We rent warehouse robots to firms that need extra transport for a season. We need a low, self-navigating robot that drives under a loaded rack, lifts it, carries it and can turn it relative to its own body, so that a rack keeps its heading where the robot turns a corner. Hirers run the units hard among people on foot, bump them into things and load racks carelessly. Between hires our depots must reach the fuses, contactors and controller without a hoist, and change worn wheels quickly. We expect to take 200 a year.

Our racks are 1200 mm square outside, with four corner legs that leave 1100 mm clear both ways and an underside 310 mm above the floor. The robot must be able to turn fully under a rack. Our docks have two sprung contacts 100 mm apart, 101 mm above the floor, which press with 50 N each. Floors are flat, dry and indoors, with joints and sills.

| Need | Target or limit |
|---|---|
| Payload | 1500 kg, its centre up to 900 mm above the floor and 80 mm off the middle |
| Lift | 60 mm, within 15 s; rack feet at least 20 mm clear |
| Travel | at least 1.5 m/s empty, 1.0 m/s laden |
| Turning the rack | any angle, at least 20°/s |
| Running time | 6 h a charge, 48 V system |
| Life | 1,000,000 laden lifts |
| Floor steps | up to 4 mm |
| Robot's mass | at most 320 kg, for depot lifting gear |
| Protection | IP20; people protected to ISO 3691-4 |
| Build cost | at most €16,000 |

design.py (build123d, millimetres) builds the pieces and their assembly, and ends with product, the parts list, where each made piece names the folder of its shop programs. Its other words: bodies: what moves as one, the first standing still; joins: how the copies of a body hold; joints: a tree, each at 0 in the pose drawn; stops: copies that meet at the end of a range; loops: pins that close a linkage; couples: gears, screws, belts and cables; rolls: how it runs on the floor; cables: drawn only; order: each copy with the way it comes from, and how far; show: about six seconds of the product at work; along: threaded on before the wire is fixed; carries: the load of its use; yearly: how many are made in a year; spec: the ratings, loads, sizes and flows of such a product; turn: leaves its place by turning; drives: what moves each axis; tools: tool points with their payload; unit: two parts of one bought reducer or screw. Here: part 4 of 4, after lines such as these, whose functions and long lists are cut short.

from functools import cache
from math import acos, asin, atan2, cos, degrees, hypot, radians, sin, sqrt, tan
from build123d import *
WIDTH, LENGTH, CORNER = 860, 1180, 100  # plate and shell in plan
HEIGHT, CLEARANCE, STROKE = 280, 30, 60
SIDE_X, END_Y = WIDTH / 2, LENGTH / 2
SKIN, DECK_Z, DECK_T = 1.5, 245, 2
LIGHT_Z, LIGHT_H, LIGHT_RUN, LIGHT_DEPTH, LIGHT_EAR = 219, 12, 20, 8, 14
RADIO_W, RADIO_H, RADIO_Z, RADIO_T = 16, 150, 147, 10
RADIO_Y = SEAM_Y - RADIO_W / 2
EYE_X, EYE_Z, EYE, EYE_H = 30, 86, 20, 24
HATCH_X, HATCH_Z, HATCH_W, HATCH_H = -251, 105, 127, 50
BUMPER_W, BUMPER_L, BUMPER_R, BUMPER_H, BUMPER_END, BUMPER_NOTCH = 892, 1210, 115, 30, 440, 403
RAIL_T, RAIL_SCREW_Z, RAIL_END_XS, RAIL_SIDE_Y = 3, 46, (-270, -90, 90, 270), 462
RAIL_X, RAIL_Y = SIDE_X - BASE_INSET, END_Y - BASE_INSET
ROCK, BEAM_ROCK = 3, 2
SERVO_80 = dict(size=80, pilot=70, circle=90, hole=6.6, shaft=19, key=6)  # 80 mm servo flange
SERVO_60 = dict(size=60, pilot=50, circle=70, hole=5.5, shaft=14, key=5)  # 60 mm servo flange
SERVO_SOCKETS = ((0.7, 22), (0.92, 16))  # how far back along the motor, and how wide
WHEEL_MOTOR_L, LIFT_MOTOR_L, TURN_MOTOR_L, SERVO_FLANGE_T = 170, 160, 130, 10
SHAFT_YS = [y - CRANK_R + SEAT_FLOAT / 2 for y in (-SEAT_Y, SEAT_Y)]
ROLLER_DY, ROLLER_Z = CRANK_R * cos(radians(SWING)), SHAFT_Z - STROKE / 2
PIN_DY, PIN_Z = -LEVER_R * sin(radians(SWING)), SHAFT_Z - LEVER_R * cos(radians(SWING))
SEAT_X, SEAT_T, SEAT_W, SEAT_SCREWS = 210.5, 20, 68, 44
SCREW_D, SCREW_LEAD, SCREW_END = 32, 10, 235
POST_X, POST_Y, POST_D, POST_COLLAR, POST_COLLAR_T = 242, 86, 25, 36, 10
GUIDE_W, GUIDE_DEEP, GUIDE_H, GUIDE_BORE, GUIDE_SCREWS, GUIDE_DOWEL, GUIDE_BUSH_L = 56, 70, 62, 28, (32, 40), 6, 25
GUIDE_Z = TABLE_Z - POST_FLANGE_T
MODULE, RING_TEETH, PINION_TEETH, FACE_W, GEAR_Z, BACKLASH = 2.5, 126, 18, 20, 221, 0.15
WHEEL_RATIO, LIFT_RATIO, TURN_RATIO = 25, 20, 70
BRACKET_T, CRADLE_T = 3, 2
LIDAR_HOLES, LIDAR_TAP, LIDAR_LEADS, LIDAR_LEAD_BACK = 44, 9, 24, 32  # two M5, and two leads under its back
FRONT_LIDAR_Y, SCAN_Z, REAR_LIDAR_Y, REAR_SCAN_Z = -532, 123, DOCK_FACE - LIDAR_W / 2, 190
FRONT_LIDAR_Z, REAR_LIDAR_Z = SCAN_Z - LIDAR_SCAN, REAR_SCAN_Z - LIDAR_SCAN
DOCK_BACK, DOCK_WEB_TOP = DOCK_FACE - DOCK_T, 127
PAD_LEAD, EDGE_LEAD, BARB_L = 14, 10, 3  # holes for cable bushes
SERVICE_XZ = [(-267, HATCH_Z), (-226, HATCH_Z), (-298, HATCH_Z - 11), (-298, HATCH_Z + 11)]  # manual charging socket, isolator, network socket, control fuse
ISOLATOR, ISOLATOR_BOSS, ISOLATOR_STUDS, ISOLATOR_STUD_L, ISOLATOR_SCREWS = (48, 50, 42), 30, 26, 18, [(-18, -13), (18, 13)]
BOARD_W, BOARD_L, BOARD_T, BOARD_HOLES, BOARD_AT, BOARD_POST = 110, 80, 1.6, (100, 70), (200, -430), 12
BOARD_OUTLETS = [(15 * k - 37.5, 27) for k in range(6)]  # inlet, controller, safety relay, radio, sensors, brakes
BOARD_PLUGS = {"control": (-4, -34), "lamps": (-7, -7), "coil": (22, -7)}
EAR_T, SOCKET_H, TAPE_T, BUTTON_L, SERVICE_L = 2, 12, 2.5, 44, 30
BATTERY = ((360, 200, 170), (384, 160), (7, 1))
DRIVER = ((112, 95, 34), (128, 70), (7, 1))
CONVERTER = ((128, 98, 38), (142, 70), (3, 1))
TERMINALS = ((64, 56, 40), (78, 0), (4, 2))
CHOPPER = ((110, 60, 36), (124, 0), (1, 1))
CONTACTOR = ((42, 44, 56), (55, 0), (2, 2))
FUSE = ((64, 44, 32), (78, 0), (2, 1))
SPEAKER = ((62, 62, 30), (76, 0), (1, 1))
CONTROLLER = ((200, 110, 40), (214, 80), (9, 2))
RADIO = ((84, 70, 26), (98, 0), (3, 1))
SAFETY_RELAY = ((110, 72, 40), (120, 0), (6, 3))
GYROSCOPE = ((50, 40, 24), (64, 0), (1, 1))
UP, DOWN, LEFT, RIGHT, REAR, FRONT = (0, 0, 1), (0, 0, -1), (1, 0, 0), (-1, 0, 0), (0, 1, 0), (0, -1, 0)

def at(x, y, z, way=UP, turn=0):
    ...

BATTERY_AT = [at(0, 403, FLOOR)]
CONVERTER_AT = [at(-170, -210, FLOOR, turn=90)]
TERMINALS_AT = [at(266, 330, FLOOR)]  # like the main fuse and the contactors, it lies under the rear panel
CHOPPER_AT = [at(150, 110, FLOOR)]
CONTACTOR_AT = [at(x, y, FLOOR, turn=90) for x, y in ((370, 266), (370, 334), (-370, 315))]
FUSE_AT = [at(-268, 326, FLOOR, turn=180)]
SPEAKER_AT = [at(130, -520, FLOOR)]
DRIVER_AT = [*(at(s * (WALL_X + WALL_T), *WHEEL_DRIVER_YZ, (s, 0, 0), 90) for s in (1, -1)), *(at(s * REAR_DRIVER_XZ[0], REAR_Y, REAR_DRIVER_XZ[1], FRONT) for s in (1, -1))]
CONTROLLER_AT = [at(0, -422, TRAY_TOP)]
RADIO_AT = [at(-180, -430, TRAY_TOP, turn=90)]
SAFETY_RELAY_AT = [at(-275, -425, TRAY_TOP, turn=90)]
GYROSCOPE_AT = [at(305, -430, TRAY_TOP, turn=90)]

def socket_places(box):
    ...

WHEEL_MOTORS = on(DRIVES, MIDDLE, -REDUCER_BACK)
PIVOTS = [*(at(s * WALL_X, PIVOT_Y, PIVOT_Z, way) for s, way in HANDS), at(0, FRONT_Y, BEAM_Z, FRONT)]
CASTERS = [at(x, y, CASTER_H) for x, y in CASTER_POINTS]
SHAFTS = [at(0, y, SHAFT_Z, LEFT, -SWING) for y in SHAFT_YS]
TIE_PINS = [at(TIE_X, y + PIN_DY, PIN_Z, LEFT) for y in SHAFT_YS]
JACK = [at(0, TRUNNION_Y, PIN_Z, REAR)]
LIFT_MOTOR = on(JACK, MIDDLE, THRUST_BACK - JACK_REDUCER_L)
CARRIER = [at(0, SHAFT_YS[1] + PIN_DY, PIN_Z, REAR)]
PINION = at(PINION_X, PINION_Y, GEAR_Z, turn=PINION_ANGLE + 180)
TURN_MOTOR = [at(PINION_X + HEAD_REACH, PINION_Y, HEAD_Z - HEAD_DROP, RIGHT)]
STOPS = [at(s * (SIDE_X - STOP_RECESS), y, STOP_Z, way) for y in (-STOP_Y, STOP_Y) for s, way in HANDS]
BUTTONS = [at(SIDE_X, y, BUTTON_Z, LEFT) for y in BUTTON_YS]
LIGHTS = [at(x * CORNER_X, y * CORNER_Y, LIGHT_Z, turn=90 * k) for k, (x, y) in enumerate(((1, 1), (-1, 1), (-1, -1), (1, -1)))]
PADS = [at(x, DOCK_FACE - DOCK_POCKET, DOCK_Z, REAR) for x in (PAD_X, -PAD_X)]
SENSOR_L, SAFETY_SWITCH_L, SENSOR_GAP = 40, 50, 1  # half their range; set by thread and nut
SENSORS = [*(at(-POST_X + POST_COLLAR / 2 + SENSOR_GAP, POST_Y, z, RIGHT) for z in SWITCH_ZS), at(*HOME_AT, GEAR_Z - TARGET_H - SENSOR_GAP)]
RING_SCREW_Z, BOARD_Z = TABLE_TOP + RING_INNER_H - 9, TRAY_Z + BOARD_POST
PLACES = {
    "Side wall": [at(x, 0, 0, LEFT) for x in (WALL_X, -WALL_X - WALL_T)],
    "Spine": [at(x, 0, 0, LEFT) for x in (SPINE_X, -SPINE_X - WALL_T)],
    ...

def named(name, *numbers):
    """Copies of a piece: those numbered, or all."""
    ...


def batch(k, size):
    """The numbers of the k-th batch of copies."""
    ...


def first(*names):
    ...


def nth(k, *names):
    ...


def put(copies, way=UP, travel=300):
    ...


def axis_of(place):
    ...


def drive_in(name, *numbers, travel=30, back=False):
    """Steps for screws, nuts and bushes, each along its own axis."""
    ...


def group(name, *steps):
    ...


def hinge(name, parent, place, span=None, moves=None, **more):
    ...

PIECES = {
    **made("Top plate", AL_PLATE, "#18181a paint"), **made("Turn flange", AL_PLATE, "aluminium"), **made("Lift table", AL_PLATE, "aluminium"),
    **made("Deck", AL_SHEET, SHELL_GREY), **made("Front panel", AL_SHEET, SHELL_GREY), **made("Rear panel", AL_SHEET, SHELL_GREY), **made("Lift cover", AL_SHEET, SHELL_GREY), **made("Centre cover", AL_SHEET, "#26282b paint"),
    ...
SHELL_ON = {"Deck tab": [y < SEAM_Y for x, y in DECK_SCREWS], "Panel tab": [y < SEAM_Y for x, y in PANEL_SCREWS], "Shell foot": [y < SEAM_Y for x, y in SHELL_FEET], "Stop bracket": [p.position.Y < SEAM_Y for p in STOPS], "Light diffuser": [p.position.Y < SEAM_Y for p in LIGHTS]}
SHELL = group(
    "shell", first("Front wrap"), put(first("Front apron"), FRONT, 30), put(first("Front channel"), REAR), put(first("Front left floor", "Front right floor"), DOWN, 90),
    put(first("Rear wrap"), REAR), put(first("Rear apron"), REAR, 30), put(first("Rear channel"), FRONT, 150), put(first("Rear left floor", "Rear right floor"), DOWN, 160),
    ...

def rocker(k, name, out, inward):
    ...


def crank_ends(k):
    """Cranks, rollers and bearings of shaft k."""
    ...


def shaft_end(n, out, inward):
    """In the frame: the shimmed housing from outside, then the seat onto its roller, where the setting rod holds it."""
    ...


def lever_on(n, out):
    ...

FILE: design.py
SCREW_JACK = group(
    "screw jack", first("Ball screw", "Ball nut"), put(first("Nut carrier"), REAR, 150), *drive_in("Nut screw", travel=26), put(first("Thrust cap"), FRONT, 120),
    *(put(nth(k, "Thrust bearing inner", "Thrust bearing outer"), FRONT, 100) for k in (1, 2)), put(first("Lock nut"), FRONT, 70),
    group("thrust housing", first("Thrust housing"), *drive_in("Pin bush", 5, 6)), put(["@thrust housing"], FRONT, 100),
    put(first("Lift reducer", "Lift reducer output", "Lift reducer sun"), FRONT, 50), *drive_in("Thrust screw", travel=85),
    put(first("Lift motor", "Lift motor rotor"), FRONT, 50), *drive_in("Motor screw", *batch(3, 4)))
FRONT_SHAFT = group("front shaft", nth(1, "Crankshaft"), *lever_on(1, RIGHT), *crank_ends(1))
REAR_SHAFT = group("rear shaft", nth(2, "Crankshaft"), *lever_on(3, LEFT), SCREW_JACK, put(["@screw jack"], RIGHT, 30), *lever_on(4, RIGHT), *lever_on(2, RIGHT), *crank_ends(2))
GUIDE_SETS = [group(f"guide {k}", nth(k, "Guide block"), *drive_in("Guide bush", k), put(nth(k, "Guide post"), UP, 140), put(nth(k, "Post collar"), DOWN, 20), *drive_in("Collar screw", k)) for k in range(1, 5)]
TABLE = group(
    "table", first("Lift table"),
    group("turn drive", first("Turn reducer", "Turn reducer output", "Turn reducer sun"), put(first("Pinion"), UP, 50), *drive_in("Pinion set screw"), put(first("Turn motor", "Turn motor rotor"), LEFT, 50), *drive_in("Turn motor screw")),
    put(["@turn drive"], DOWN, 80), *drive_in("Gearhead screw", travel=40), put(first("Pinion guard"), UP, 40), *drive_in("Guard screw", travel=40),
    put(nth(2, "Proximity switch"), DOWN, 40), *drive_in("Switch nut", 2))
ORDER = [
    {"put": first("Base plate")}, put(named("Spine")), put(first("Front wall", "Rear wall")), put(named("Side wall")), put(named("Rib")), put(named("Bumper rail", 1, 2)), *drive_in("Battery stud", back=True),
    *drive_in("Edge lead bush"), put(nth(1, "Bumper"), FRONT, 200), put(nth(2, "Bumper"), REAR, 200), *drive_in("Bumper screw"), *drive_in("Buffer"),
    *(put(nth(k + 1, "Stub axle"), [-c for c in axis_of(p)], 110) for k, p in enumerate(PIVOTS)), *drive_in("Axle screw"),
    put(named("Servo driver", 3, 4), FRONT, 30), *drive_in("Driver screw", *batch(2, 8)),
    put(first("Converter", "Terminal block", "Fuse", "Brake chopper", "Switch bracket")), *drive_in("Bracket screw", 6, 7), *drive_in("Floor screw", *range(1, 11)),
    REAR_SHAFT, put(["@rear shaft"]), FRONT_SHAFT, put(["@front shaft"]),
    *(step for n in (1, 3) for step in shaft_end(n, LEFT, RIGHT) + shaft_end(n + 1, RIGHT, LEFT)), *drive_in("Housing screw"),
    put(nth(1, "Trunnion"), LEFT, 30), put(nth(2, "Trunnion"), RIGHT, 30), *drive_in("Trunnion screw"),
    put(named("Tie bar"), FRONT, 760), {"put": named("Tie pin", 1, 2), "path": [[-65, 0, 0], [0, 0, 200]]}, *drive_in("Circlip", travel=6),
    *(step for g in GUIDE_SETS for step in (g, put(["@" + g["group"]]))), *drive_in("Guide dowel"), *drive_in("Guide screw"),
    put(first("Lift safety switch"), LEFT, 30), *drive_in("Thin nut", 1, travel=40), put(first("Proximity switch"), LEFT, 30), *drive_in("Switch nut", 1),
    rocker(1, "left rocker", LEFT, RIGHT), put(["@left rocker"], LEFT, 340), rocker(2, "right rocker", RIGHT, LEFT), put(["@right rocker"], RIGHT, 340),
    group("beam", first("Beam plate"), put(first("Beam cap", "Beam belly"), FRONT, 30), put(nth(2, "Beam plate"), FRONT, 30), put(nth(3, "Pivot boss"), REAR, 100),
          put(named("Caster shelf", 3, 4), DOWN, 30), *drive_in("Pivot bush", 5, 6, back=True)), put(["@beam"], FRONT, 100),
    *drive_in("End washer"), *drive_in("End screw"),
    *(put(nth(k, "Caster plate", "Caster fork", "Caster wheels"), DOWN, 120) for k in range(1, 5)), *drive_in("Caster screw"),
    put(nth(1, "Wheel hub", "Tyre"), LEFT, 120), put(nth(2, "Wheel hub", "Tyre"), RIGHT, 120), *drive_in("Wheel screw"),
    TABLE, put(["@table"]), *drive_in("Seat screw", travel=50), *drive_in("Post washer"), *drive_in("Post screw", travel=55),
    put(nth(1, "Servo driver"), LEFT, 30), put(nth(2, "Servo driver"), RIGHT, 30), *drive_in("Driver screw", *batch(1, 8)),
    put([*named("Contactor", 1, 2, 3), "Speaker-1", *named("Splash guard", 1, 2, 3, 4)]), *drive_in("Floor screw", *range(11, 27)),
    group("slewing ring", first("Slewing ring inner", "Slewing ring outer"), *drive_in("Home target")), put(["@slewing ring"], UP, 60),
    *drive_in("Inner ring screw", travel=50), put(first("Centre cover"), UP, 30), *drive_in("Centre cover screw"), *drive_in("Spacer"),
    group("front scanner", first("Lidar bracket"), put(first("Lidar guard"), FRONT, 30), put(first("Front lidar", "Front lidar window"), FRONT, 90), *drive_in("Lidar screw", 1, 2)), put(["@front scanner"]),
    *drive_in("Bracket screw", 1, 2, travel=220),
    group("dock", first("Dock bracket"), put(first("Lidar cradle"), UP, 30), put(first("Rear lidar", "Rear lidar window"), UP, 40), *drive_in("Lidar screw", 3, 4), *drive_in("Pad lead bush"),
          put(first("Network socket", "Control fuse"), REAR, 40), *drive_in("Thin nut", 2, 3), put(first("Charging socket"), REAR, 40), *drive_in("Panel nut", 1),
          put(first("Isolator"), FRONT, 40), *drive_in("Isolator screw"),
          put(first("Charging block"), REAR, 30), *drive_in("Block screw"), put(named("Charging pad", 1, 2), REAR, 30), *drive_in("Pad screw")),
    put(["@dock"]), *drive_in("Bracket screw", 3, 4, 5),
    group("tray", first("Tray"), *drive_in("Clinch nut"), *drive_in("Standoff", back=True)), put(["@tray"]), *drive_in("Tray screw"),
    put(first("Controller", "Radio", "Safety relay", "Gyroscope", "Distribution board"), UP, 100), *drive_in("Box screw"), *drive_in("Board screw"),
    put(first("Battery")), *drive_in("Battery nut"),
    SHELL, put(["@shell"]), *drive_in("Shell screw"),
    put(first("Lift cover"), UP, 80), *drive_in("Lift cover screw"), put(first("Deck"), UP, 60), *drive_in("Deck screw"),
    put(first("Front panel", "Rear panel"), UP, 30), *drive_in("Panel screw"),
    group("plate", first("Turn flange"), put(first("Top plate"), UP, 30), *drive_in("Plate screw")), put(["@plate"], UP, 30), *drive_in("Outer ring screw", travel=50),
]


def rocker_body(k):
    return [*nth(k, "Rocker plate", "Pivot boss", "Caster shelf", "Caster plate", "Wheel reducer", "Wheel motor"), *named("Pivot bush", *batch(k, 2)),
            *named("Caster screw", *batch(k, 4)), *named("Reducer screw", *batch(k, 6)), *named("Motor screw", *batch(k, 4))]


def shaft_body(k, *levers):
    return [f"Crankshaft-{k}", *(c for n in batch(k, 2) for c in nth(n, "Crank", "Crank key", "Track roller", "Roller nut", "Bearing spacer", "Shaft bearing inner")),
            *(c for n in levers for c in nth(n, "Lever", "Lever key", "Lever set screw", "Pin bush"))]


SIDES = ((1, "left"), (2, "right"))
CASTER_NAMES = ("rear left", "rear right", "front left", "front right")
BODIES = {
    "frame": first("Base plate"),
    **{f"{side} rocker": rocker_body(k) for k, side in SIDES},
    **{f"{side} wheel": [*nth(k, "Wheel hub", "Tyre", "Wheel reducer output"), *named("Wheel screw", *batch(k, 6))] for k, side in SIDES},
    **{f"{side} rotor": nth(k, "Wheel motor rotor", "Wheel reducer sun") for k, side in SIDES},
    "beam": [*named("Beam plate"), "Beam cap-1", "Beam belly-1", "Pivot boss-3", *named("Pivot bush", 5, 6), *named("Caster shelf", 3, 4), *named("Caster plate", 3, 4), *named("Caster screw", *batch(2, 8))],
    **{f"{name} swivel": nth(k + 1, "Caster fork") for k, name in enumerate(CASTER_NAMES)},
    **{f"{name} caster": nth(k + 1, "Caster wheels") for k, name in enumerate(CASTER_NAMES)},
    "front crank": shaft_body(1, 1),
    "rear crank": shaft_body(2, 2, 3, 4),
    "tie": [*named("Tie bar"), *named("Tie pin", 1, 2), *named("Circlip")],
    "jack": [*first("Thrust housing", "Thrust cap", "Lift reducer", "Lift motor"), *named("Thrust bearing outer", 1, 2), *named("Thrust screw"), *named("Pin bush", 5, 6), *named("Motor screw", *batch(3, 4))],
    "screw": [*first("Ball screw", "Lock nut", "Lift reducer output"), *named("Thrust bearing inner", 1, 2)],
    "lift rotor": first("Lift motor rotor", "Lift reducer sun"),
    "nut": [*first("Ball nut", "Nut carrier"), *named("Nut screw")],
    "table": [*first("Lift table", "Turn reducer", "Turn motor", "Slewing ring inner", "Pinion guard", "Centre cover", "Lift cover"), *nth(2, "Proximity switch", "Switch nut"),
              *(c for name in ("Lift seat", "Seat dowel", "Seat screw", "Guide post", "Post collar", "Collar screw", "Post washer", "Post screw", "Gearhead screw", "Guard screw", "Turn motor screw", "Inner ring screw", "Centre cover screw", "Spacer", "Lift cover screw") for c in named(name))],
    "plate": [*first("Top plate", "Turn flange", "Slewing ring outer", "Home target"), *named("Outer ring screw"), *named("Plate screw")],
    "pinion": first("Pinion", "Pinion set screw", "Turn reducer output"),
    "turn rotor": first("Turn motor rotor", "Turn reducer sun"),
}

JOINS = [
    # MIG fillet welds, stitched; mandrels through the walls' bores keep them in line
    *(["Base plate-1", c, "weld"] for c in (*named("Side wall"), *named("Spine"), *named("Rib"), *named("Bumper rail", 1, 2), *first("Front wall", "Rear wall"))),
    *([wall, c, "weld"] for wall in first("Front wall", "Rear wall") for c in named("Side wall") + named("Spine")),
    *([wall, c, "weld"] for k, wall in enumerate(first("Front wall", "Rear wall")) for c in named("Rib", *batch(k + 1, 2))),
    *([f"Rocker plate-{k}", c, "weld"] for k in (1, 2) for c in nth(k, "Pivot boss", "Caster shelf")),
    *([plate, c, "weld"] for plate in named("Beam plate") for c in ("Beam cap-1", "Beam belly-1", "Pivot boss-3", *named("Caster shelf", 3, 4))),
    *(["Beam belly-1", c, "weld"] for c in named("Caster shelf", 3, 4)),
    # TIG welds, ground flush outside; lamps, radio window and sensor are bonded after painting
    ["Front wrap-1", "Rear wrap-1", "weld"], ["Rear apron-1", "Hatch frame-1", "weld"],
    *([f"{end} wrap-1", f"{end} {name}-1", "weld"] for end in ("Front", "Rear") for name in ("channel", "apron")),
    *([f"{end} {name}-1", c, "weld"] for end in ("Front", "Rear") for name in ("channel", "apron") for c in first(f"{end} left floor", f"{end} right floor")),
    *(["Front wrap-1" if front else "Rear wrap-1", f"{name}-{k + 1}", "glue" if name == "Light diffuser" else "weld"] for name, fronts in SHELL_ON.items() for k, front in enumerate(fronts)),
    *([*nth(k, "Light diffuser", "LED tape"), "glue"] for k in range(1, 5)),
    [*first("Front wrap", "Radio window"), "glue"], [*first("Radio window", "Antenna"), "glue"], [*first("Front apron", "Floor-level sensor"), "glue"],
    # Epoxy over the spider's whole face, which is masked when the plate is coated
    [*first("Turn flange", "Top plate"), "glue"],
    # Bushes, bearings and dowels
    *([f"Pivot boss-{k}", c, "press"] for k in (1, 2, 3) for c in named("Pivot bush", *batch(k, 2))),
    *([*nth(k, "Lever", "Pin bush"), "press"] for k in range(1, 5)), *(["Thrust housing-1", c, "press"] for c in named("Pin bush", 5, 6)),
    *([*nth(k, "Guide block", "Guide bush"), "press"] for k in range(1, 5)), *([f"Side wall-{k}", c, "press"] for k in (1, 2) for c in named("Guide dowel", *batch(3 - k, 4))),
    *([f"Crankshaft-{k}", c, "press"] for k in (1, 2) for c in named("Shaft bearing inner", *batch(k, 2))),
    *([*nth(k, "Lift seat", "Seat dowel"), "press"] for k in range(1, 5)),
    # Grommets
    *([*nth(k, "Bumper rail", "Edge lead bush"), "snap"] for k in (1, 2)), *(["Dock bracket-1", c, "snap"] for c in named("Pad lead bush")),
    # Clinched: the sheet flows into their knurl and undercut, which are not drawn
    *(["Tray-1", c, "press"] for c in named("Clinch nut") + named("Standoff")), *(["Base plate-1", c, "press"] for c in named("Battery stud")),
]

JACK_TRAVEL = -2 * PIN_DY
across = lambda place: at(*place.position, LEFT)
JOINTS = [
    # The floor sets rockers and beam: the robot's weight keeps all six wheels on it
    *(hinge(f"{side} rocker", "frame", across(PIVOTS[k - 1]), (-ROCK, ROCK), holds_by="load") for k, side in SIDES),
    hinge("beam", "frame", PIVOTS[2], (-BEAM_ROCK, BEAM_ROCK), holds_by="load"),
    *(hinge(f"{side} wheel", f"{side} rocker", across(PLACES["Wheel hub"][k - 1])) for k, side in SIDES),
    *(hinge(f"{side} rotor", f"{side} rocker", across(WHEEL_MOTORS[k - 1])) for k, side in SIDES),
    *(hinge(f"{name} swivel", ("left rocker", "right rocker", "beam", "beam")[k], CASTERS[k]) for k, name in enumerate(CASTER_NAMES)),
    *(hinge(f"{name} caster", f"{name} swivel", PLACES["Caster wheels"][k]) for k, name in enumerate(CASTER_NAMES)),
    {"name": "lift", "type": "slide", "on": "frame", "moves": "table", "at": [POST_X, POST_Y, GUIDE_Z - GUIDE_BUSH_L / 2], "axis": list(UP), "range": [0, STROKE]},
    # The loops bound these four: cranks and tie swing 60 degrees and the jack 4.4, though they list no range
    hinge("front crank", "frame", SHAFTS[0]), hinge("rear crank", "frame", SHAFTS[1]), hinge("tie", "rear crank", TIE_PINS[1]),
    hinge("jack", "frame", across(JACK[0])),
    {"name": "nut", "type": "slide", "on": "jack", "moves": "nut", "at": list(CARRIER[0].position), "axis": list(REAR), "range": [0, JACK_TRAVEL]},
    hinge("screw", "jack", JACK[0]), hinge("lift rotor", "jack", LIFT_MOTOR[0]),
    hinge("turn", "table", at(0, 0, GEAR_Z + FACE_W / 2), moves="plate"), hinge("pinion", "table", PINION), hinge("turn rotor", "table", TURN_MOTOR[0]),
]


# ---------------------------------------------------------------- cables
def sockets(place, box):
    return [(place * Pos(p)).position for p in socket_places(box)]


def behind(point, way):
    """The socket whose mouth is at this point and faces this way."""
    return Vector(point) - Vector(way) * SOCKET_H / 2


def servo_sockets(place, length, size, *ways):
    """Power with brake, then encoder, each facing its way."""
    return [(place * Pos(0, size / 2 + 9, -part * length)).position + Vector(way) * (across - SOCKET_H) / 2 * (way != UP) for (part, across), way in zip(SERVO_SOCKETS, ways)]

def cable(d, finish, *points, moving=None, bends=0, bow=None):
    """From socket to socket by way of corners, each bent to over three diameters. The first socket and so many bends ride on a moving body.
    With a bow, the next corner hangs free between two ties, so far before it on the moving body and so far after it on the frame."""
    points, radius = [Vector(p) for p in points], 3.2 * d
    ways = [(b - a).normalized() for a, b in zip(points, points[1:])]
    through = [(moving or "frame", points[0] + ways[0] * SOCKET_H / 2, ways[0])]
    for k, (corner, a, b) in enumerate(zip(points[1:], ways, ways[1:])):
        body, half = moving if k < bends else "frame", radians(a.get_angle(b)) / 2
        reach, bulge = radius * tan(half), radius * (1 / cos(half) - 1)
        if bow and k == bends:
            through += [(moving, corner - a * bow[0], a), ("frame", corner + b * bow[1], b)]
        else:
            through += [(body, corner - a * reach, a), (body, corner + (b - a).normalized() * bulge, (a + b).normalized()), (body, corner + b * reach, b)]
    through.append(("frame", points[-1] - ways[-1] * SOCKET_H / 2, ways[-1]))
    kept = [through[0], *(q for p, q in zip(through, through[1:]) if (q[1] - p[1]).dot(q[2]) > 1)]
    return {"d": d, "finish": finish, "through": [[body, [round(c, 2) for c in p], [round(c, 4) for c in way]] for body, p, way in kept]}


PACK, FUSE_S, BLOCK, DC_DC = sockets(BATTERY_AT[0], BATTERY), sockets(FUSE_AT[0], FUSE), sockets(TERMINALS_AT[0], TERMINALS), sockets(CONVERTER_AT[0], CONVERTER)
K2, K1, K3 = (sockets(place, CONTACTOR) for place in CONTACTOR_AT)
LEFT_DRIVER, RIGHT_DRIVER, TURN_DRIVER, LIFT_DRIVER = (sockets(place, DRIVER) for place in DRIVER_AT)
CPU, WIFI = sockets(CONTROLLER_AT[0], CONTROLLER), sockets(RADIO_AT[0], RADIO)
RELAY = dict(zip(("state", "reset", "brake release", "supply", "dock request", "brake supply",
                  "front edge", "front lidar", "left speed", "contactor 1", "contactor 2", "drivers",
                  "rear edge", "rear lidar", "right speed", "spare", "stop buttons", "lift down"), sockets(SAFETY_RELAY_AT[0], SAFETY_RELAY)))
(GYRO,), (HORN,), (RESISTOR,) = sockets(GYROSCOPE_AT[0], GYROSCOPE), sockets(SPEAKER_AT[0], SPEAKER), sockets(CHOPPER_AT[0], CHOPPER)
BOARD = [behind((BOARD_AT[0] + x, BOARD_AT[1] + y, BOARD_Z + BOARD_T), UP) for x, y in (*BOARD_OUTLETS, *BOARD_PLUGS.values())]  # J1 to J9
LEFT_MOTOR, RIGHT_MOTOR = (servo_sockets(place, WHEEL_MOTOR_L, SERVO_80["size"], FRONT, FRONT) for place in WHEEL_MOTORS)
JACK_MOTOR, PLATE_MOTOR = servo_sockets(LIFT_MOTOR[0], LIFT_MOTOR_L, SERVO_80["size"], REAR, LEFT), servo_sockets(TURN_MOTOR[0], TURN_MOTOR_L, SERVO_60["size"], UP, UP)
STOP_S = [[(place * Pos(u, 0, SOCKET_H / 2 - BUTTON_L)).position for u in (-6, 6)] for place in STOPS]
START_S, RESET_S, RELEASE_S = ((place * Pos(0, 4, SOCKET_H / 2 - BUTTON_L)).position for place in BUTTONS)
WAKE_S = (BUTTONS[0] * Pos(-4, 0, SOCKET_H / 2 - BUTTON_L)).position
TAPE_R = CORNER - LIGHT_DEPTH - TAPE_T + SOCKET_H / 2
TAPE_S = [[(place * Pos(*p, 0)).position for p in ((TAPE_R, 6 - LIGHT_RUN), (6 - LIGHT_RUN, TAPE_R))] for place in LIGHTS]
SERVICE_Y, STUD_Y = DOCK_BACK - SERVICE_L, DOCK_BACK - BRACKET_T - ISOLATOR[2] - ISOLATOR_STUD_L
CHARGER_S, NETWORK_S = behind((SERVICE_XZ[0][0], SERVICE_Y, HATCH_Z), FRONT), behind((SERVICE_XZ[2][0] - 6, SERVICE_Y + 6, SERVICE_XZ[2][1]), RIGHT)
HOLDER_S = [behind((SERVICE_XZ[3][0], SERVICE_Y + y, SERVICE_XZ[3][1] + 6), UP) for y in (4, 14)]
STUD_XS = [SERVICE_XZ[1][0] + s * ISOLATOR_STUDS / 2 for s in (1, -1)]  # battery side, load side
ISOLATOR_S = [*(behind((x, STUD_Y, HATCH_Z), FRONT) for x in STUD_XS), behind((STUD_XS[1], STUD_Y + 8, HATCH_Z + 9), UP)]
PAD_S = [behind(place.position, FRONT) for place in PADS]
LOW_S, HIGH_S, HOME_S = ((place * Pos(0, 0, SOCKET_H / 2 - length)).position for place, length in zip(SENSORS, (SAFETY_SWITCH_L, SENSOR_L, SENSOR_L)))
EDGE_S = [behind((0, s * (RAIL_Y + BARB_L), RAIL_SCREW_Z), (0, -s, 0)) for s in (-1, 1)]
FRONT_LIDAR_S = [behind((s * LIDAR_LEADS / 2, FRONT_LIDAR_Y + LIDAR_LEAD_BACK, FRONT_LIDAR_Z), DOWN) for s in (1, -1)]  # Ethernet, then supply with field selection and OSSDs
REAR_LIDAR_S = [behind((s * LIDAR_LEADS / 2, REAR_LIDAR_Y - LIDAR_LEAD_BACK, REAR_LIDAR_Z), DOWN) for s in (1, -1)]
EYE_S, ANTENNA_S = behind((EYE_X + EYE / 2 + 4, 10 - END_Y, EYE_Z), LEFT), behind((SIDE_X - SKIN - RADIO_T - 3, RADIO_Y, RADIO_Z), RIGHT)
RED, BLACK, ORANGE, GREEN, GREY, YELLOW, BLUE = (colour + " rubber" for colour in ("red", "black", "orange", "green", "grey", "yellow", "blue"))

# Supply rails
#   48 V, 100 A, in 16 mm2: battery, isolator, main fuse, contactors 1 and 2 in series, terminal block. Its branches: 40 A and 2 x 4 mm2 to each wheel driver,
#     10 A and 2 x 1 mm2 to the lift and turn drivers (4 A and 7 A at most). The converter takes 4.5 A ahead of the main fuse, through the control fuse behind the hatch.
#     A wheel driver draws 25 A and is limited to 40 A, so that all loads together stay at 96 A; its peak torque is there up to 0.8 m/s.
#     The brake chopper on the terminal block burns what a full battery refuses: 1.3 kJ at up to 2 kW in a laden stop.
#   48 V, 20 A charging, fused at the battery's charge port: from the pads through the charging contactor, which keeps them dead until docked, or from the socket behind the hatch.
#   24 V, 8 A: converter to the distribution board, J1. Fused outlets: J2 controller 0.9 A, J3 safety relay with both lidars, lift safety switch and both contactor coils 1.2 A, J4 radio 0.2 A,
#     J5 sensors and drivers' logic 0.5 A, J6 brakes 1.5 A by way of the safety relay, J8 lamps 0.35 A, J9 charging contactor 0.2 A.
# On and off: the start button's second contact wakes the battery's protection board, which switches the pack's output on. Held for 3 s, it has the controller
#   shut down and the board switch the output off. The isolator is for service.
# Each motor has its own driver (left, right, lift, turn): the orange cable carries its phases and its brake, from the driver's brake output; the green one its encoder.
# Every driver's sockets are, from 0: supply, motor, encoder, speed output, stop signals and two for the link. Every contactor's 0 and 2 are its main contacts, and 1 its coil and mirror contact.
# The link cable takes CAN, the stop signals, the logic's and the brakes' 24 V on from the left driver to the other three.
# The safety relay reads the four stop buttons in series (two channels, out and back in one four-core cable), both safety edges, both wheel encoders and both channels of the lift safety switch.
#   A button, an edge or too high a speed starts a stop of category 1: the drivers ramp down at 0.9 m/s2 while the relay watches the speed. At standstill, or at once if the ramp isn't kept,
#   it drops safe torque off, contactors 1 and 2 and, by two contacts, the brakes' 24 V, so that all four brakes close by their springs; the wheels' brakes too give 0.9 m/s2 at full load.
#   Each contactor has an output and a four-core cable of its own, for its coil and its mirror contact. The reset button lets the relay close again only if both contactors have opened.
#   It allows 1.67 m/s while the lift safety switch sees the lift down. Else, or if that switch fails, it allows 1.2 m/s, and 0.3 m/s2 sideways by the two wheels' speeds.
# Both lidars are safety laser scanners, which stop the robot short of a person (ISO 3691-4, PL d); the safety edges only back them up.
#   Each one's yellow cable carries its supply, its two OSSDs to the relay, and the antivalent pairs by which the relay picks its protective field from the wheels' safe speeds and the lift safety switch.
#   In the direction of travel the field reaches 0.5 m beyond the bumper up to 0.3 m/s, 1.1 m up to 0.7 m/s and 2.5 m above. It covers the robot's width with the lift down, and else the rack's.
#   A field that is entered, or a scanner's fault, starts the same stop of category 1; 2 s after the field is free the robot goes on without a reset.
#   At dock and rack the controller asks for the fields to be muted. The relay grants that only while both wheels, and in a turn the corners, run under 0.03 m/s, from which an edge stops the robot within its travel.
#   The flanks lie between the two fans, so in a turn on the spot the relay holds the corners to 0.3 m/s, and lamps and speaker warn.
# The blue button, while held, has the relay open the brakes of wheels and turn, for pushing the robot and turning the plate off the service panels by hand.
#   It works with the main fuse blown, and on the hand charger with the battery flat.
# The controller starts and stops at 0.5 m/s2. It reads both lidars, the radio and the service socket by Ethernet, battery and gyroscope by CAN, and by digital inputs
#   the lift's upper switch, the home switch, the floor-level sensor, the start button and the relay's state, lift down among it. It drives the speaker, and through J7 the lamps.
# Slack: the leads of wheel and lift motors hang in a free bow, which is longer than the widest gap between its ties. Those on the table are tied to it as low as they go,
#   and rise from there to the frame by more than half the stroke: they are longest as drawn, and only slacken as the table rises.
# The looms are tied to the frame every 150 mm and on each side of a free span, and the walls' windows are lined with edge trim; neither is drawn
CABLES = [
    # 48 V
    cable(8, RED, PACK[0], (-213, 353, 210), (-213, 353, 105), ISOLATOR_S[0]),  # battery plus to isolator
    cable(8, RED, ISOLATOR_S[1], (-239, 420, 105), (-284, 375, 105), (-284, 337, 105), FUSE_S[1]),  # isolator to main fuse
    cable(8, RED, FUSE_S[0], (-252, 337, 166), (-205, 294, 166), (245, 294, 166), (275, 324, 170), (359, 324, 170), K1[2]),  # main fuse to contactor 1
    cable(8, RED, K1[0], (381, 324, 135), (381, 256, 135), K2[0]),  # contactor 1 to contactor 2
    cable(8, RED, K2[2], (359, 256, 178), (359, 344, 178), (290, 344, 178), BLOCK[7]),  # contactor 2 to terminal block
    cable(8, BLACK, PACK[6], (154, 390, 210), (274, 390, 210), (274, 390, 80), BLOCK[6]),  # battery minus to terminal block
    cable(10, BLACK, BLOCK[3], (290, 316, 140), (225, 316, 140), (225, 316, 205), (315, 316, 205), (315, -148, 205), (380, -148, 205), (380, -148, 74), LEFT_DRIVER[0]),  # supply of the left driver
    cable(10, BLACK, BLOCK[0], (242, 115, 80), (70, 115, 80), (70, 115, 145), (-60, 115, 145), (-60, -120, 145), (-225, -120, 145), (-225, -120, 74), (-225, -250, 74), (-338, -250, 74), RIGHT_DRIVER[0]),  # supply of the right driver
    cable(6, BLACK, BLOCK[5], (258, 344, 110), (258, 250, 110), (258, 250, 65), (200, 250, 65), (200, 250, 105), (94, 250, 105), TURN_DRIVER[0]),  # supply of the turn driver
    cable(6, BLACK, BLOCK[4], (242, 344, 125), (242, 285, 125), (242, 285, 165), (20, 285, 165), (-15, 250, 165), (-190, 250, 165), LIFT_DRIVER[0]),  # supply of the lift driver
    cable(6, BLACK, BLOCK[2], (274, 316, 115), (235, 316, 115), (235, 270, 115), (274, 270, 115), (274, 135, 115), (215, 135, 115), (215, 95, 115), (215, 95, 76), RESISTOR),  # brake chopper
    cable(4, RED, ISOLATOR_S[2], (-239, 495, 145), (-239, 524, 145), (-298, 524, 145), HOLDER_S[0]),  # isolator to control fuse
    cable(4, RED, HOLDER_S[1], (-298, 534, 155), (-234, 534, 155), (-234, 460, 155), (-234, 460, 125), (-234, 280, 125), (-234, 280, 45), (-115, 280, 45), (-115, -167, 45), (-115, -167, 78), DC_DC[2]),  # control fuse to converter
    cable(4, BLACK, BLOCK[1], (258, 316, 100), (258, 280, 100), (205, 280, 100), (205, 280, 155), (-75, 280, 155), (-75, 280, 115), (-75, -210, 115), (-146, -210, 115), DC_DC[1]),  # converter minus
    cable(4, GREY, WAKE_S, (392, -505, 130), (392, -505, 160), (280, -505, 160), (280, -505, 200), (280, 290, 200), (280, 290, 170), (51, 290, 170), (51, 290, 210), PACK[4]),  # on and off
    # Charging
    cable(6, RED, PAD_S[1], (-50, 520, 101), (-50, 520, 45), (-230, 520, 45), (-230, 395, 45), (-230, 395, 96), (-359, 395, 96), (-381, 360, 130), (-381, 304, 130), K3[2]),  # plus pad to charging contactor
    cable(6, RED, K3[0], (-359, 304, 165), (-286, 304, 165), (-267, 285, 165), (-103, 285, 165), (-103, 285, 210), PACK[1]),  # charging contactor to battery
    cable(6, BLACK, PAD_S[0], (50, 520, 101), (50, 520, 210), (103, 520, 210), PACK[5]),  # minus pad to battery
    cable(8, BLACK, CHARGER_S, (-267, 485, 105), (-267, 485, 210), (-267, 390, 210), (-51, 390, 210), PACK[2]),  # socket for charging by hand
    # Motors: power with brake, and encoder
    cable(10, ORANGE, LEFT_MOTOR[0], (166, -125, 149), (166, -85, 88), (166, -85, 40), (166, -330, 40), (166, -330, 155), (270, -330, 155), (270, -330, 90), (270, -250, 90), (338, -250, 90), LEFT_DRIVER[1], moving="left rocker", bow=(114, 50)),  # left motor
    cable(5, GREEN, LEFT_MOTOR[1], (129, -115, 149), (129, -75, 88), (129, -75, 38), (270, -75, 38), (270, -235, 38), (270, -235, 70), (305, -235, 70), (305, -235, 106), (338, -235, 106), LEFT_DRIVER[2], moving="left rocker", bow=(107, 50)),  # left encoder
    cable(10, ORANGE, RIGHT_MOTOR[0], (-166, -125, 149), (-166, -85, 88), (-166, -85, 40), (-166, -20, 40), (-270, -20, 40), (-270, -120, 40), (-270, -120, 155), (-270, -185, 155), (-270, -185, 90), (-270, -250, 90), (-338, -250, 90), RIGHT_DRIVER[1], moving="right rocker", bow=(114, 50)),  # right motor
    cable(5, GREEN, RIGHT_MOTOR[1], (-129, -115, 149), (-129, -75, 88), (-129, -75, 38), (-260, -75, 38), (-260, -235, 38), (-260, -235, 70), (-305, -235, 70), (-305, -235, 106), (-338, -235, 106), RIGHT_DRIVER[2], moving="right rocker", bow=(107, 50)),  # right encoder
    cable(7, ORANGE, JACK_MOTOR[0], (0, 10, 142), (-90, 10, 142), (-90, 115, 142), (-174, 115, 142), (-174, 115, 45), (-174, 250, 45), LIFT_DRIVER[1], moving="jack", bow=(55, 46)),  # lift motor
    cable(5, GREEN, JACK_MOTOR[1], (25, -232, 142), (25, 35, 142), (-95, 35, 142), (-95, 35, 38), (-158, 35, 38), (-158, 105, 38), (-158, 105, 76), LIFT_DRIVER[2], moving="jack", bends=1, bow=(75, 75)),  # lift encoder
    cable(6, ORANGE, PLATE_MOTOR[0], (244, -147, 165), (190, -106, 165), (100, -106, 165), (100, -106, 50), (100, 85, 100), (100, 145, 100), (150, 145, 100), (150, 145, 50), (110, 145, 50), (110, 250, 50), TURN_DRIVER[1], moving="table", bends=4),  # turn motor
    cable(5, GREEN, PLATE_MOTOR[1], (273, -147, 173), (190, -106, 173), (88, -106, 173), (88, -106, 50), (88, 85, 100), (88, 210, 100), (126, 210, 100), (126, 250, 100), TURN_DRIVER[2], moving="table", bends=4),  # turn encoder
    # 24 V
    cable(6, BLACK, DC_DC[0], (-146, -253, 105), (-146, -335, 105), (-146, -335, 200), (162, -335, 200), (162, -403, 200), BOARD[0]),  # converter to board
    cable(4, BLACK, BOARD[1], (178, -403, 209), (178, -365, 209), (89, -365, 209), CPU[17]),  # controller
    cable(4, BLACK, BOARD[2], (192, -403, 190), (192, -360, 190), (-251, -360, 190), (-251, -360, 230), (-251, -416, 230), RELAY["supply"]),  # safety relay
    cable(4, BLACK, BOARD[3], (208, -403, 235), (208, -360, 235), (208, -360, 195), (-162, -360, 195), WIFI[2]),  # radio
    cable(4, BLACK, BOARD[4], (222, -403, 209), (222, -360, 209), (67, -360, 209), CPU[16]),  # supply of the controller's sensor and CAN sockets
    cable(4, BLACK, BOARD[5], (238, -403, 195), (238, -365, 195), (238, -365, 168), (-222, -365, 168), (-222, -379, 209), RELAY["brake supply"]),  # brakes' supply to the safety relay
    cable(4, GREY, CPU[8], (155, -449, 209), (170, -464, 209), (196, -464, 209), BOARD[6]),  # lamp and charging outputs
    cable(4, GREY, BOARD[8], (222, -437, 215), (-232, -437, 215), (-232, -330, 215), (-274, -330, 215), (-274, -290, 215), (-274, -270, 203), (-274, 326, 203), (-359, 326, 203), K3[1]),  # coil of the charging contactor
    cable(4, GREY, BOARD[7], (193, -437, 219), (193, -560, 219), (316, -560, 219), TAPE_S[3][0]),  # front left lamp
    cable(4, GREY, TAPE_S[3][1], (400, -476, 219), (400, 476, 219), TAPE_S[0][0]),  # rear left lamp
    cable(4, GREY, TAPE_S[0][1], (316, 560, 219), (80, 560, 219), (58, 582, 219), (-58, 582, 219), (-80, 560, 219), (-316, 560, 219), TAPE_S[1][0]),  # rear right lamp, round the lidar's hood
    cable(4, GREY, TAPE_S[1][1], (-400, 476, 219), (-400, -476, 219), TAPE_S[2][0]),  # front right lamp
    # Stop circuit
    cable(4, YELLOW, RELAY["stop buttons"], (-299, -397, 230), (-336, -397, 230), (-336, -394, 197), STOP_S[1][1]),  # front right stop
    cable(4, YELLOW, STOP_S[1][0], (-350, -382, 197), (-350, -340, 197), (-320, -340, 197), (-320, 394, 197), STOP_S[3][0]),  # rear right stop
    cable(4, YELLOW, STOP_S[3][1], (-352, 382, 197), (-337, 382, 180), (-290, 382, 180), (-290, 295, 180), (290, 295, 180), (290, 382, 180), (332, 382, 180), (348, 382, 197), STOP_S[2][0]),  # rear left stop
    cable(4, YELLOW, STOP_S[2][1], (325, 394, 197), (325, -394, 197), STOP_S[0][0]),  # front left stop
    cable(4, YELLOW, EDGE_S[0], (0, -570, 46), (-225, -570, 46), (-225, -505, 46), (-225, -505, 209), (-275, -505, 209), RELAY["front edge"]),  # front safety edge
    cable(4, YELLOW, EDGE_S[1], (0, 555, 46), (-200, 555, 46), (-200, 555, 135), (-245, 555, 135), (-245, 265, 135), (-280, 265, 135), (-280, 265, 200), (-280, -360, 200), (-327, -360, 200), (-327, -471, 209), RELAY["rear edge"]),  # rear safety edge
    cable(5, YELLOW, FRONT_LIDAR_S[1], (-12, -500, 37), (-12, -570, 37), (-275, -570, 37), (-275, -503.5, 37), (-275, -503.5, 233), (-275, -452, 233), RELAY["front lidar"]),  # front lidar's supply, field selection and OSSDs
    cable(5, YELLOW, REAR_LIDAR_S[1], (-12, 514, 41), (-34, 536, 41), (-225, 536, 41), (-225, 305, 41), (-225, 305, 209), (-323, 305, 209), (-323, -452, 209), RELAY["rear lidar"]),  # rear lidar's supply, field selection and OSSDs
    cable(4, GREEN, LEFT_DRIVER[3], (338, -370, 122), (338, -370, 150), (-305, -370, 150), (-305, -340, 150), (-305, -340, 237), (-305, -434, 237), (-275, -434, 237), RELAY["left speed"]),  # left wheel's speed
    cable(4, GREEN, RIGHT_DRIVER[3], (-338, -370, 122), (-338, -370, 155), (-338, -434, 155), (-365, -434, 155), (-365, -434, 230), (-299, -434, 230), RELAY["right speed"]),  # right wheel's speed
    cable(4, YELLOW, RESET_S, (392, -388, 180), (392, -360, 180), (-230, -360, 180), (-230, -452, 180), (-230, -452, 209), RELAY["reset"]),  # reset button
    cable(4, YELLOW, RELEASE_S, (392, -338, 170), (392, -380, 170), (110, -380, 170), (110, -480, 170), (-225, -480, 170), (-225, -434, 170), (-225, -434, 209), RELAY["brake release"]),  # brake release button
    cable(4, YELLOW, RELAY["contactor 1"], (-275, -416, 236), (-225, -416, 236), (-225, -340, 236), (393, -340, 236), (393, 344, 236), (393, 344, 180), (404, 344, 150), (404, 344, 96), K1[1]),  # coil and mirror contact of contactor 1
    cable(4, YELLOW, RELAY["contactor 2"], (-275, -397, 236), (-230, -397, 236), (-230, -335, 236), (388, -335, 236), (388, 276, 236), (388, 276, 180), (404, 276, 150), (404, 276, 96), K2[1]),  # coil and mirror contact of contactor 2
    cable(5, YELLOW, RELAY["drivers"], (-275, -355, 209), (-275, -355, 170), (370, -355, 170), (370, -355, 138), (338, -355, 138), LEFT_DRIVER[4]),  # stop signal, safe torque off and the brakes' switched 24 V
    cable(4, GREY, RELAY["state"], (-95, -471, 209), (-95, -495, 209), (-67, -495, 209), CPU[1]),  # relay's state
    cable(4, GREY, CPU[10], (-67, -394, 224), (-215, -394, 224), (-228, -397, 209), RELAY["dock request"]),  # request to mute the fields at dock and rack
    cable(4, YELLOW, LOW_S, (-110, 86, 50), (-110, -10, 50), (-67, -10, 50), (-67, -325, 50), (-67, -325, 229), (-299, -325, 229), (-299, -379, 229), RELAY["lift down"]),  # lift safety switch
    # Bus and sensors
    cable(4, GREY, CPU[15], (44, -394, 230), (105, -394, 230), (105, -394, 180), (365, -394, 180), (365, -394, 154), (338, -394, 154), LEFT_DRIVER[5]),  # CAN and the drivers' logic supply
    cable(6, GREY, LEFT_DRIVER[6], (338, -148, 230), (285, -148, 230), (285, 125, 230), (285, 125, 175), (190, 125, 175), (190, 125, 76), TURN_DRIVER[6]),  # link to the turn driver
    cable(6, GREY, TURN_DRIVER[5], (174, 250, 45), (80, 250, 45), (80, 250, 135), (-94, 250, 135), LIFT_DRIVER[6]),  # link to the lift driver
    cable(6, GREY, LIFT_DRIVER[5], (-110, 250, 38), (-110, 120, 38), (-283, 120, 38), (-283, 120, 224), (-283, -130, 224), (-338, -130, 224), (-338, -196, 224), RIGHT_DRIVER[6]),  # link to the right driver, over the wall behind the ear
    cable(4, GREY, PACK[3], (-40, 353, 210), (-40, 285, 210), (-40, 285, 165), (-70, 285, 165), (-70, 285, 120), (-70, -320, 120), (-70, -320, 209), (22, -320, 209), CPU[14]),  # battery's management
    cable(4, GREY, GYRO, (315, -475, 193), (124, -475, 193), (111, -475, 209), (67, -475, 209), CPU[7]),  # gyroscope
    cable(5, BLUE, FRONT_LIDAR_S[0], (12, -500, 38), (-100, -500, 38), (-100, -360, 38), (-100, -360, 135), (-100, -325, 135), (-100, -325, 209), (-100, -425, 209), (-44, -425, 209), CPU[2]),  # front lidar
    cable(5, BLUE, REAR_LIDAR_S[0], (12, 514, 45), (33, 535, 45), (225, 535, 45), (225, 305, 45), (225, 305, 175), (280, 305, 175), (280, 305, 209), (280, -350, 209), (0, -350, 209), CPU[13]),  # rear lidar
    cable(5, BLUE, WIFI[0], (-200, -458, 195), (-200, -458, 235), (-171, -458, 235), (-154, -449, 235), (-129, -449, 235), (-111, -449, 209), CPU[0]),  # radio's network
    cable(5, BLUE, NETWORK_S, (-324, 526, 94), (-324, 526, 135), (-304, 512, 135), (-260, 512, 135), (-260, 310, 135), (-280, 310, 150), (-280, 310, 209), (-280, -325, 209), (-89, -325, 209), CPU[9]),  # service socket
    cable(3, BLACK, ANTENNA_S, (400, -272, 147), (400, -355, 147), (400, -355, 175), (-105, -355, 175), (-105, -430, 175), (-105, -430, 215), (-162, -430, 215), WIFI[1]),  # antenna
    cable(3, BLACK, EYE_S, (60, -580, 85), (60, -472, 85), (-22, -472, 85), (-22, -472, 155), (-22, -505, 155), (-22, -505, 209), CPU[3]),  # floor-level sensor
    cable(3, BLACK, HORN, (130, -535, 100), (350, -535, 100), (350, -485, 100), (350, -485, 175), (0, -485, 175), (0, -485, 209), CPU[4]),  # speaker
    cable(4, GREY, START_S, (392, -438, 155), (22, -438, 155), (22, -505, 155), (22, -505, 209), CPU[5]),  # start button
    cable(3, BLACK, HIGH_S, (-170, 86, 108), (-170, 86, 130), (-170, 55, 130), (-65, 55, 130), (-65, -330, 130), (-65, -330, 209), (-65, -375, 209), (-44, -375, 209), CPU[11]),  # lift up
    cable(3, BLACK, HOME_S, (-100, 100, 125), (-100, -100, 165), (-100, -240, 165), (-60, -240, 165), (-60, -240, 130), (-60, -330, 130), (-60, -330, 209), (-22, -330, 209), CPU[12], moving="table", bends=1),  # plate's home
]
product = {
    "name": "Laser SLAM rotating jacking robot, 1500 kg",
    "yearly": 200,
    "pieces": PIECES,
    "bodies": BODIES,
    "joins": JOINS,
    "joints": JOINTS,
    "loops": [
        *({"between": ["table", crank], "type": "slot", "along": list(REAR), "at": [SEAT_X + SEAT_T / 2, y + ROLLER_DY, ROLLER_Z], "axis": list(LEFT)} for crank, y in zip(("front crank", "rear crank"), SHAFT_YS)),
        {"between": ["tie", "front crank"], "at": list(TIE_PINS[0].position), "axis": list(LEFT)},
        {"between": ["nut", "rear crank"], "at": list(CARRIER[0].position), "axis": list(LEFT)},
    ],
    "couples": [
        *({"follows": f"{side} rotor", "drive": f"{side} wheel", "ratio": WHEEL_RATIO, "between": nth(k, "Wheel reducer sun", "Wheel reducer output"), "unit": True} for k, side in SIDES),
        {"follows": "screw", "drive": "nut", "ratio": -360 / SCREW_LEAD, "between": first("Ball screw", "Ball nut"), "unit": True},
        {"follows": "lift rotor", "drive": "screw", "ratio": LIFT_RATIO, "between": first("Lift reducer sun", "Lift reducer output"), "unit": True},
        {"follows": "pinion", "drive": "turn", "ratio": -RING_TEETH / PINION_TEETH, "between": first("Pinion", "Slewing ring outer")},
        {"follows": "turn rotor", "drive": "pinion", "ratio": TURN_RATIO, "between": first("Turn reducer sun", "Turn reducer output"), "unit": True},
    ],
    "stops": [
        *({"joint": f"{side} rocker", "at": s * ROCK, "between": [f"Rocker plate-{k}", f"Buffer-{2 * k - (s > 0)}"]} for k, side in SIDES for s in (1, -1)),
        {"joint": "beam", "at": -BEAM_ROCK, "between": ["Beam belly-1", "Buffer-5"]}, {"joint": "beam", "at": BEAM_ROCK, "between": ["Beam belly-1", "Buffer-6"]},
        {"joint": "lift", "at": 0, "between": ["Guide post-1", "Guide block-1"]}, {"joint": "lift", "at": STROKE, "between": ["Post collar-1", "Guide block-1"]},
    ],
    "drives": [
        # 3.2 Nm x 25 x 0.94; 4000 rpm gives 1.67 m/s
        *({"joint": f"{side} wheel", "by": nth(k, "Wheel motor", "Wheel motor rotor"), "rated": 75, "peak": 180, "speed": 957, "brake": True} for k, side in SIDES),
        # 2.4 Nm x 20 x 0.94 on a lead of 10 at 0.9 could push 25 kN; the driver limits it to 17 kN, and briefly 22 kN, which the levers raise by 75 / 60; the shafts' bearings take 5 %
        {"joint": "lift", "by": first("Lift motor", "Lift motor rotor"), "rated": 20000, "peak": 26000, "speed": 5, "brake": True},
        # the driver limits it to the reducer's 38 Nm, and briefly 60 Nm; x 7
        {"joint": "turn", "by": first("Turn motor", "Turn motor rotor"), "rated": 260, "peak": 420, "speed": 30, "brake": True},
    ],
    "tools": [{"on": "Top plate-1", "at": [0, 0, HEIGHT], "payload_kg": 1500}],
    "carries": [{"on": ["Top plate-1"], "newtons": 14715}],
    "rolls": {"along": list(FRONT), "wheels": [*([f"{side} wheel", f"Tyre-{k}"] for k, side in SIDES), *([f"{name} caster", f"Caster wheels-{k + 1}"] for k, name in enumerate(CASTER_NAMES))]},
    "cables": CABLES,
    "order": ORDER,
    "show": [
        {"move": {"roll": 500}, "seconds": 1.5}, {"light": True, "move": {"lift": STROKE}, "seconds": 1.5}, {"move": {"turn": 180}, "seconds": 2},
        {"move": {"roll": 0}, "seconds": 1.5}, {"move": {"lift": 0}, "seconds": 1},
    ],
    "spec": {"size": [BUMPER_W, BUMPER_L, HEIGHT], "grams": 250000, "volts": 48, "watts": 320, "ip": 20, "run_hours": 6,
             "work": [{"drive": "nut", "by": "motor", "out": "lift", "travel": STROKE, "newtons": 14715, "rated": 17000}]},
}
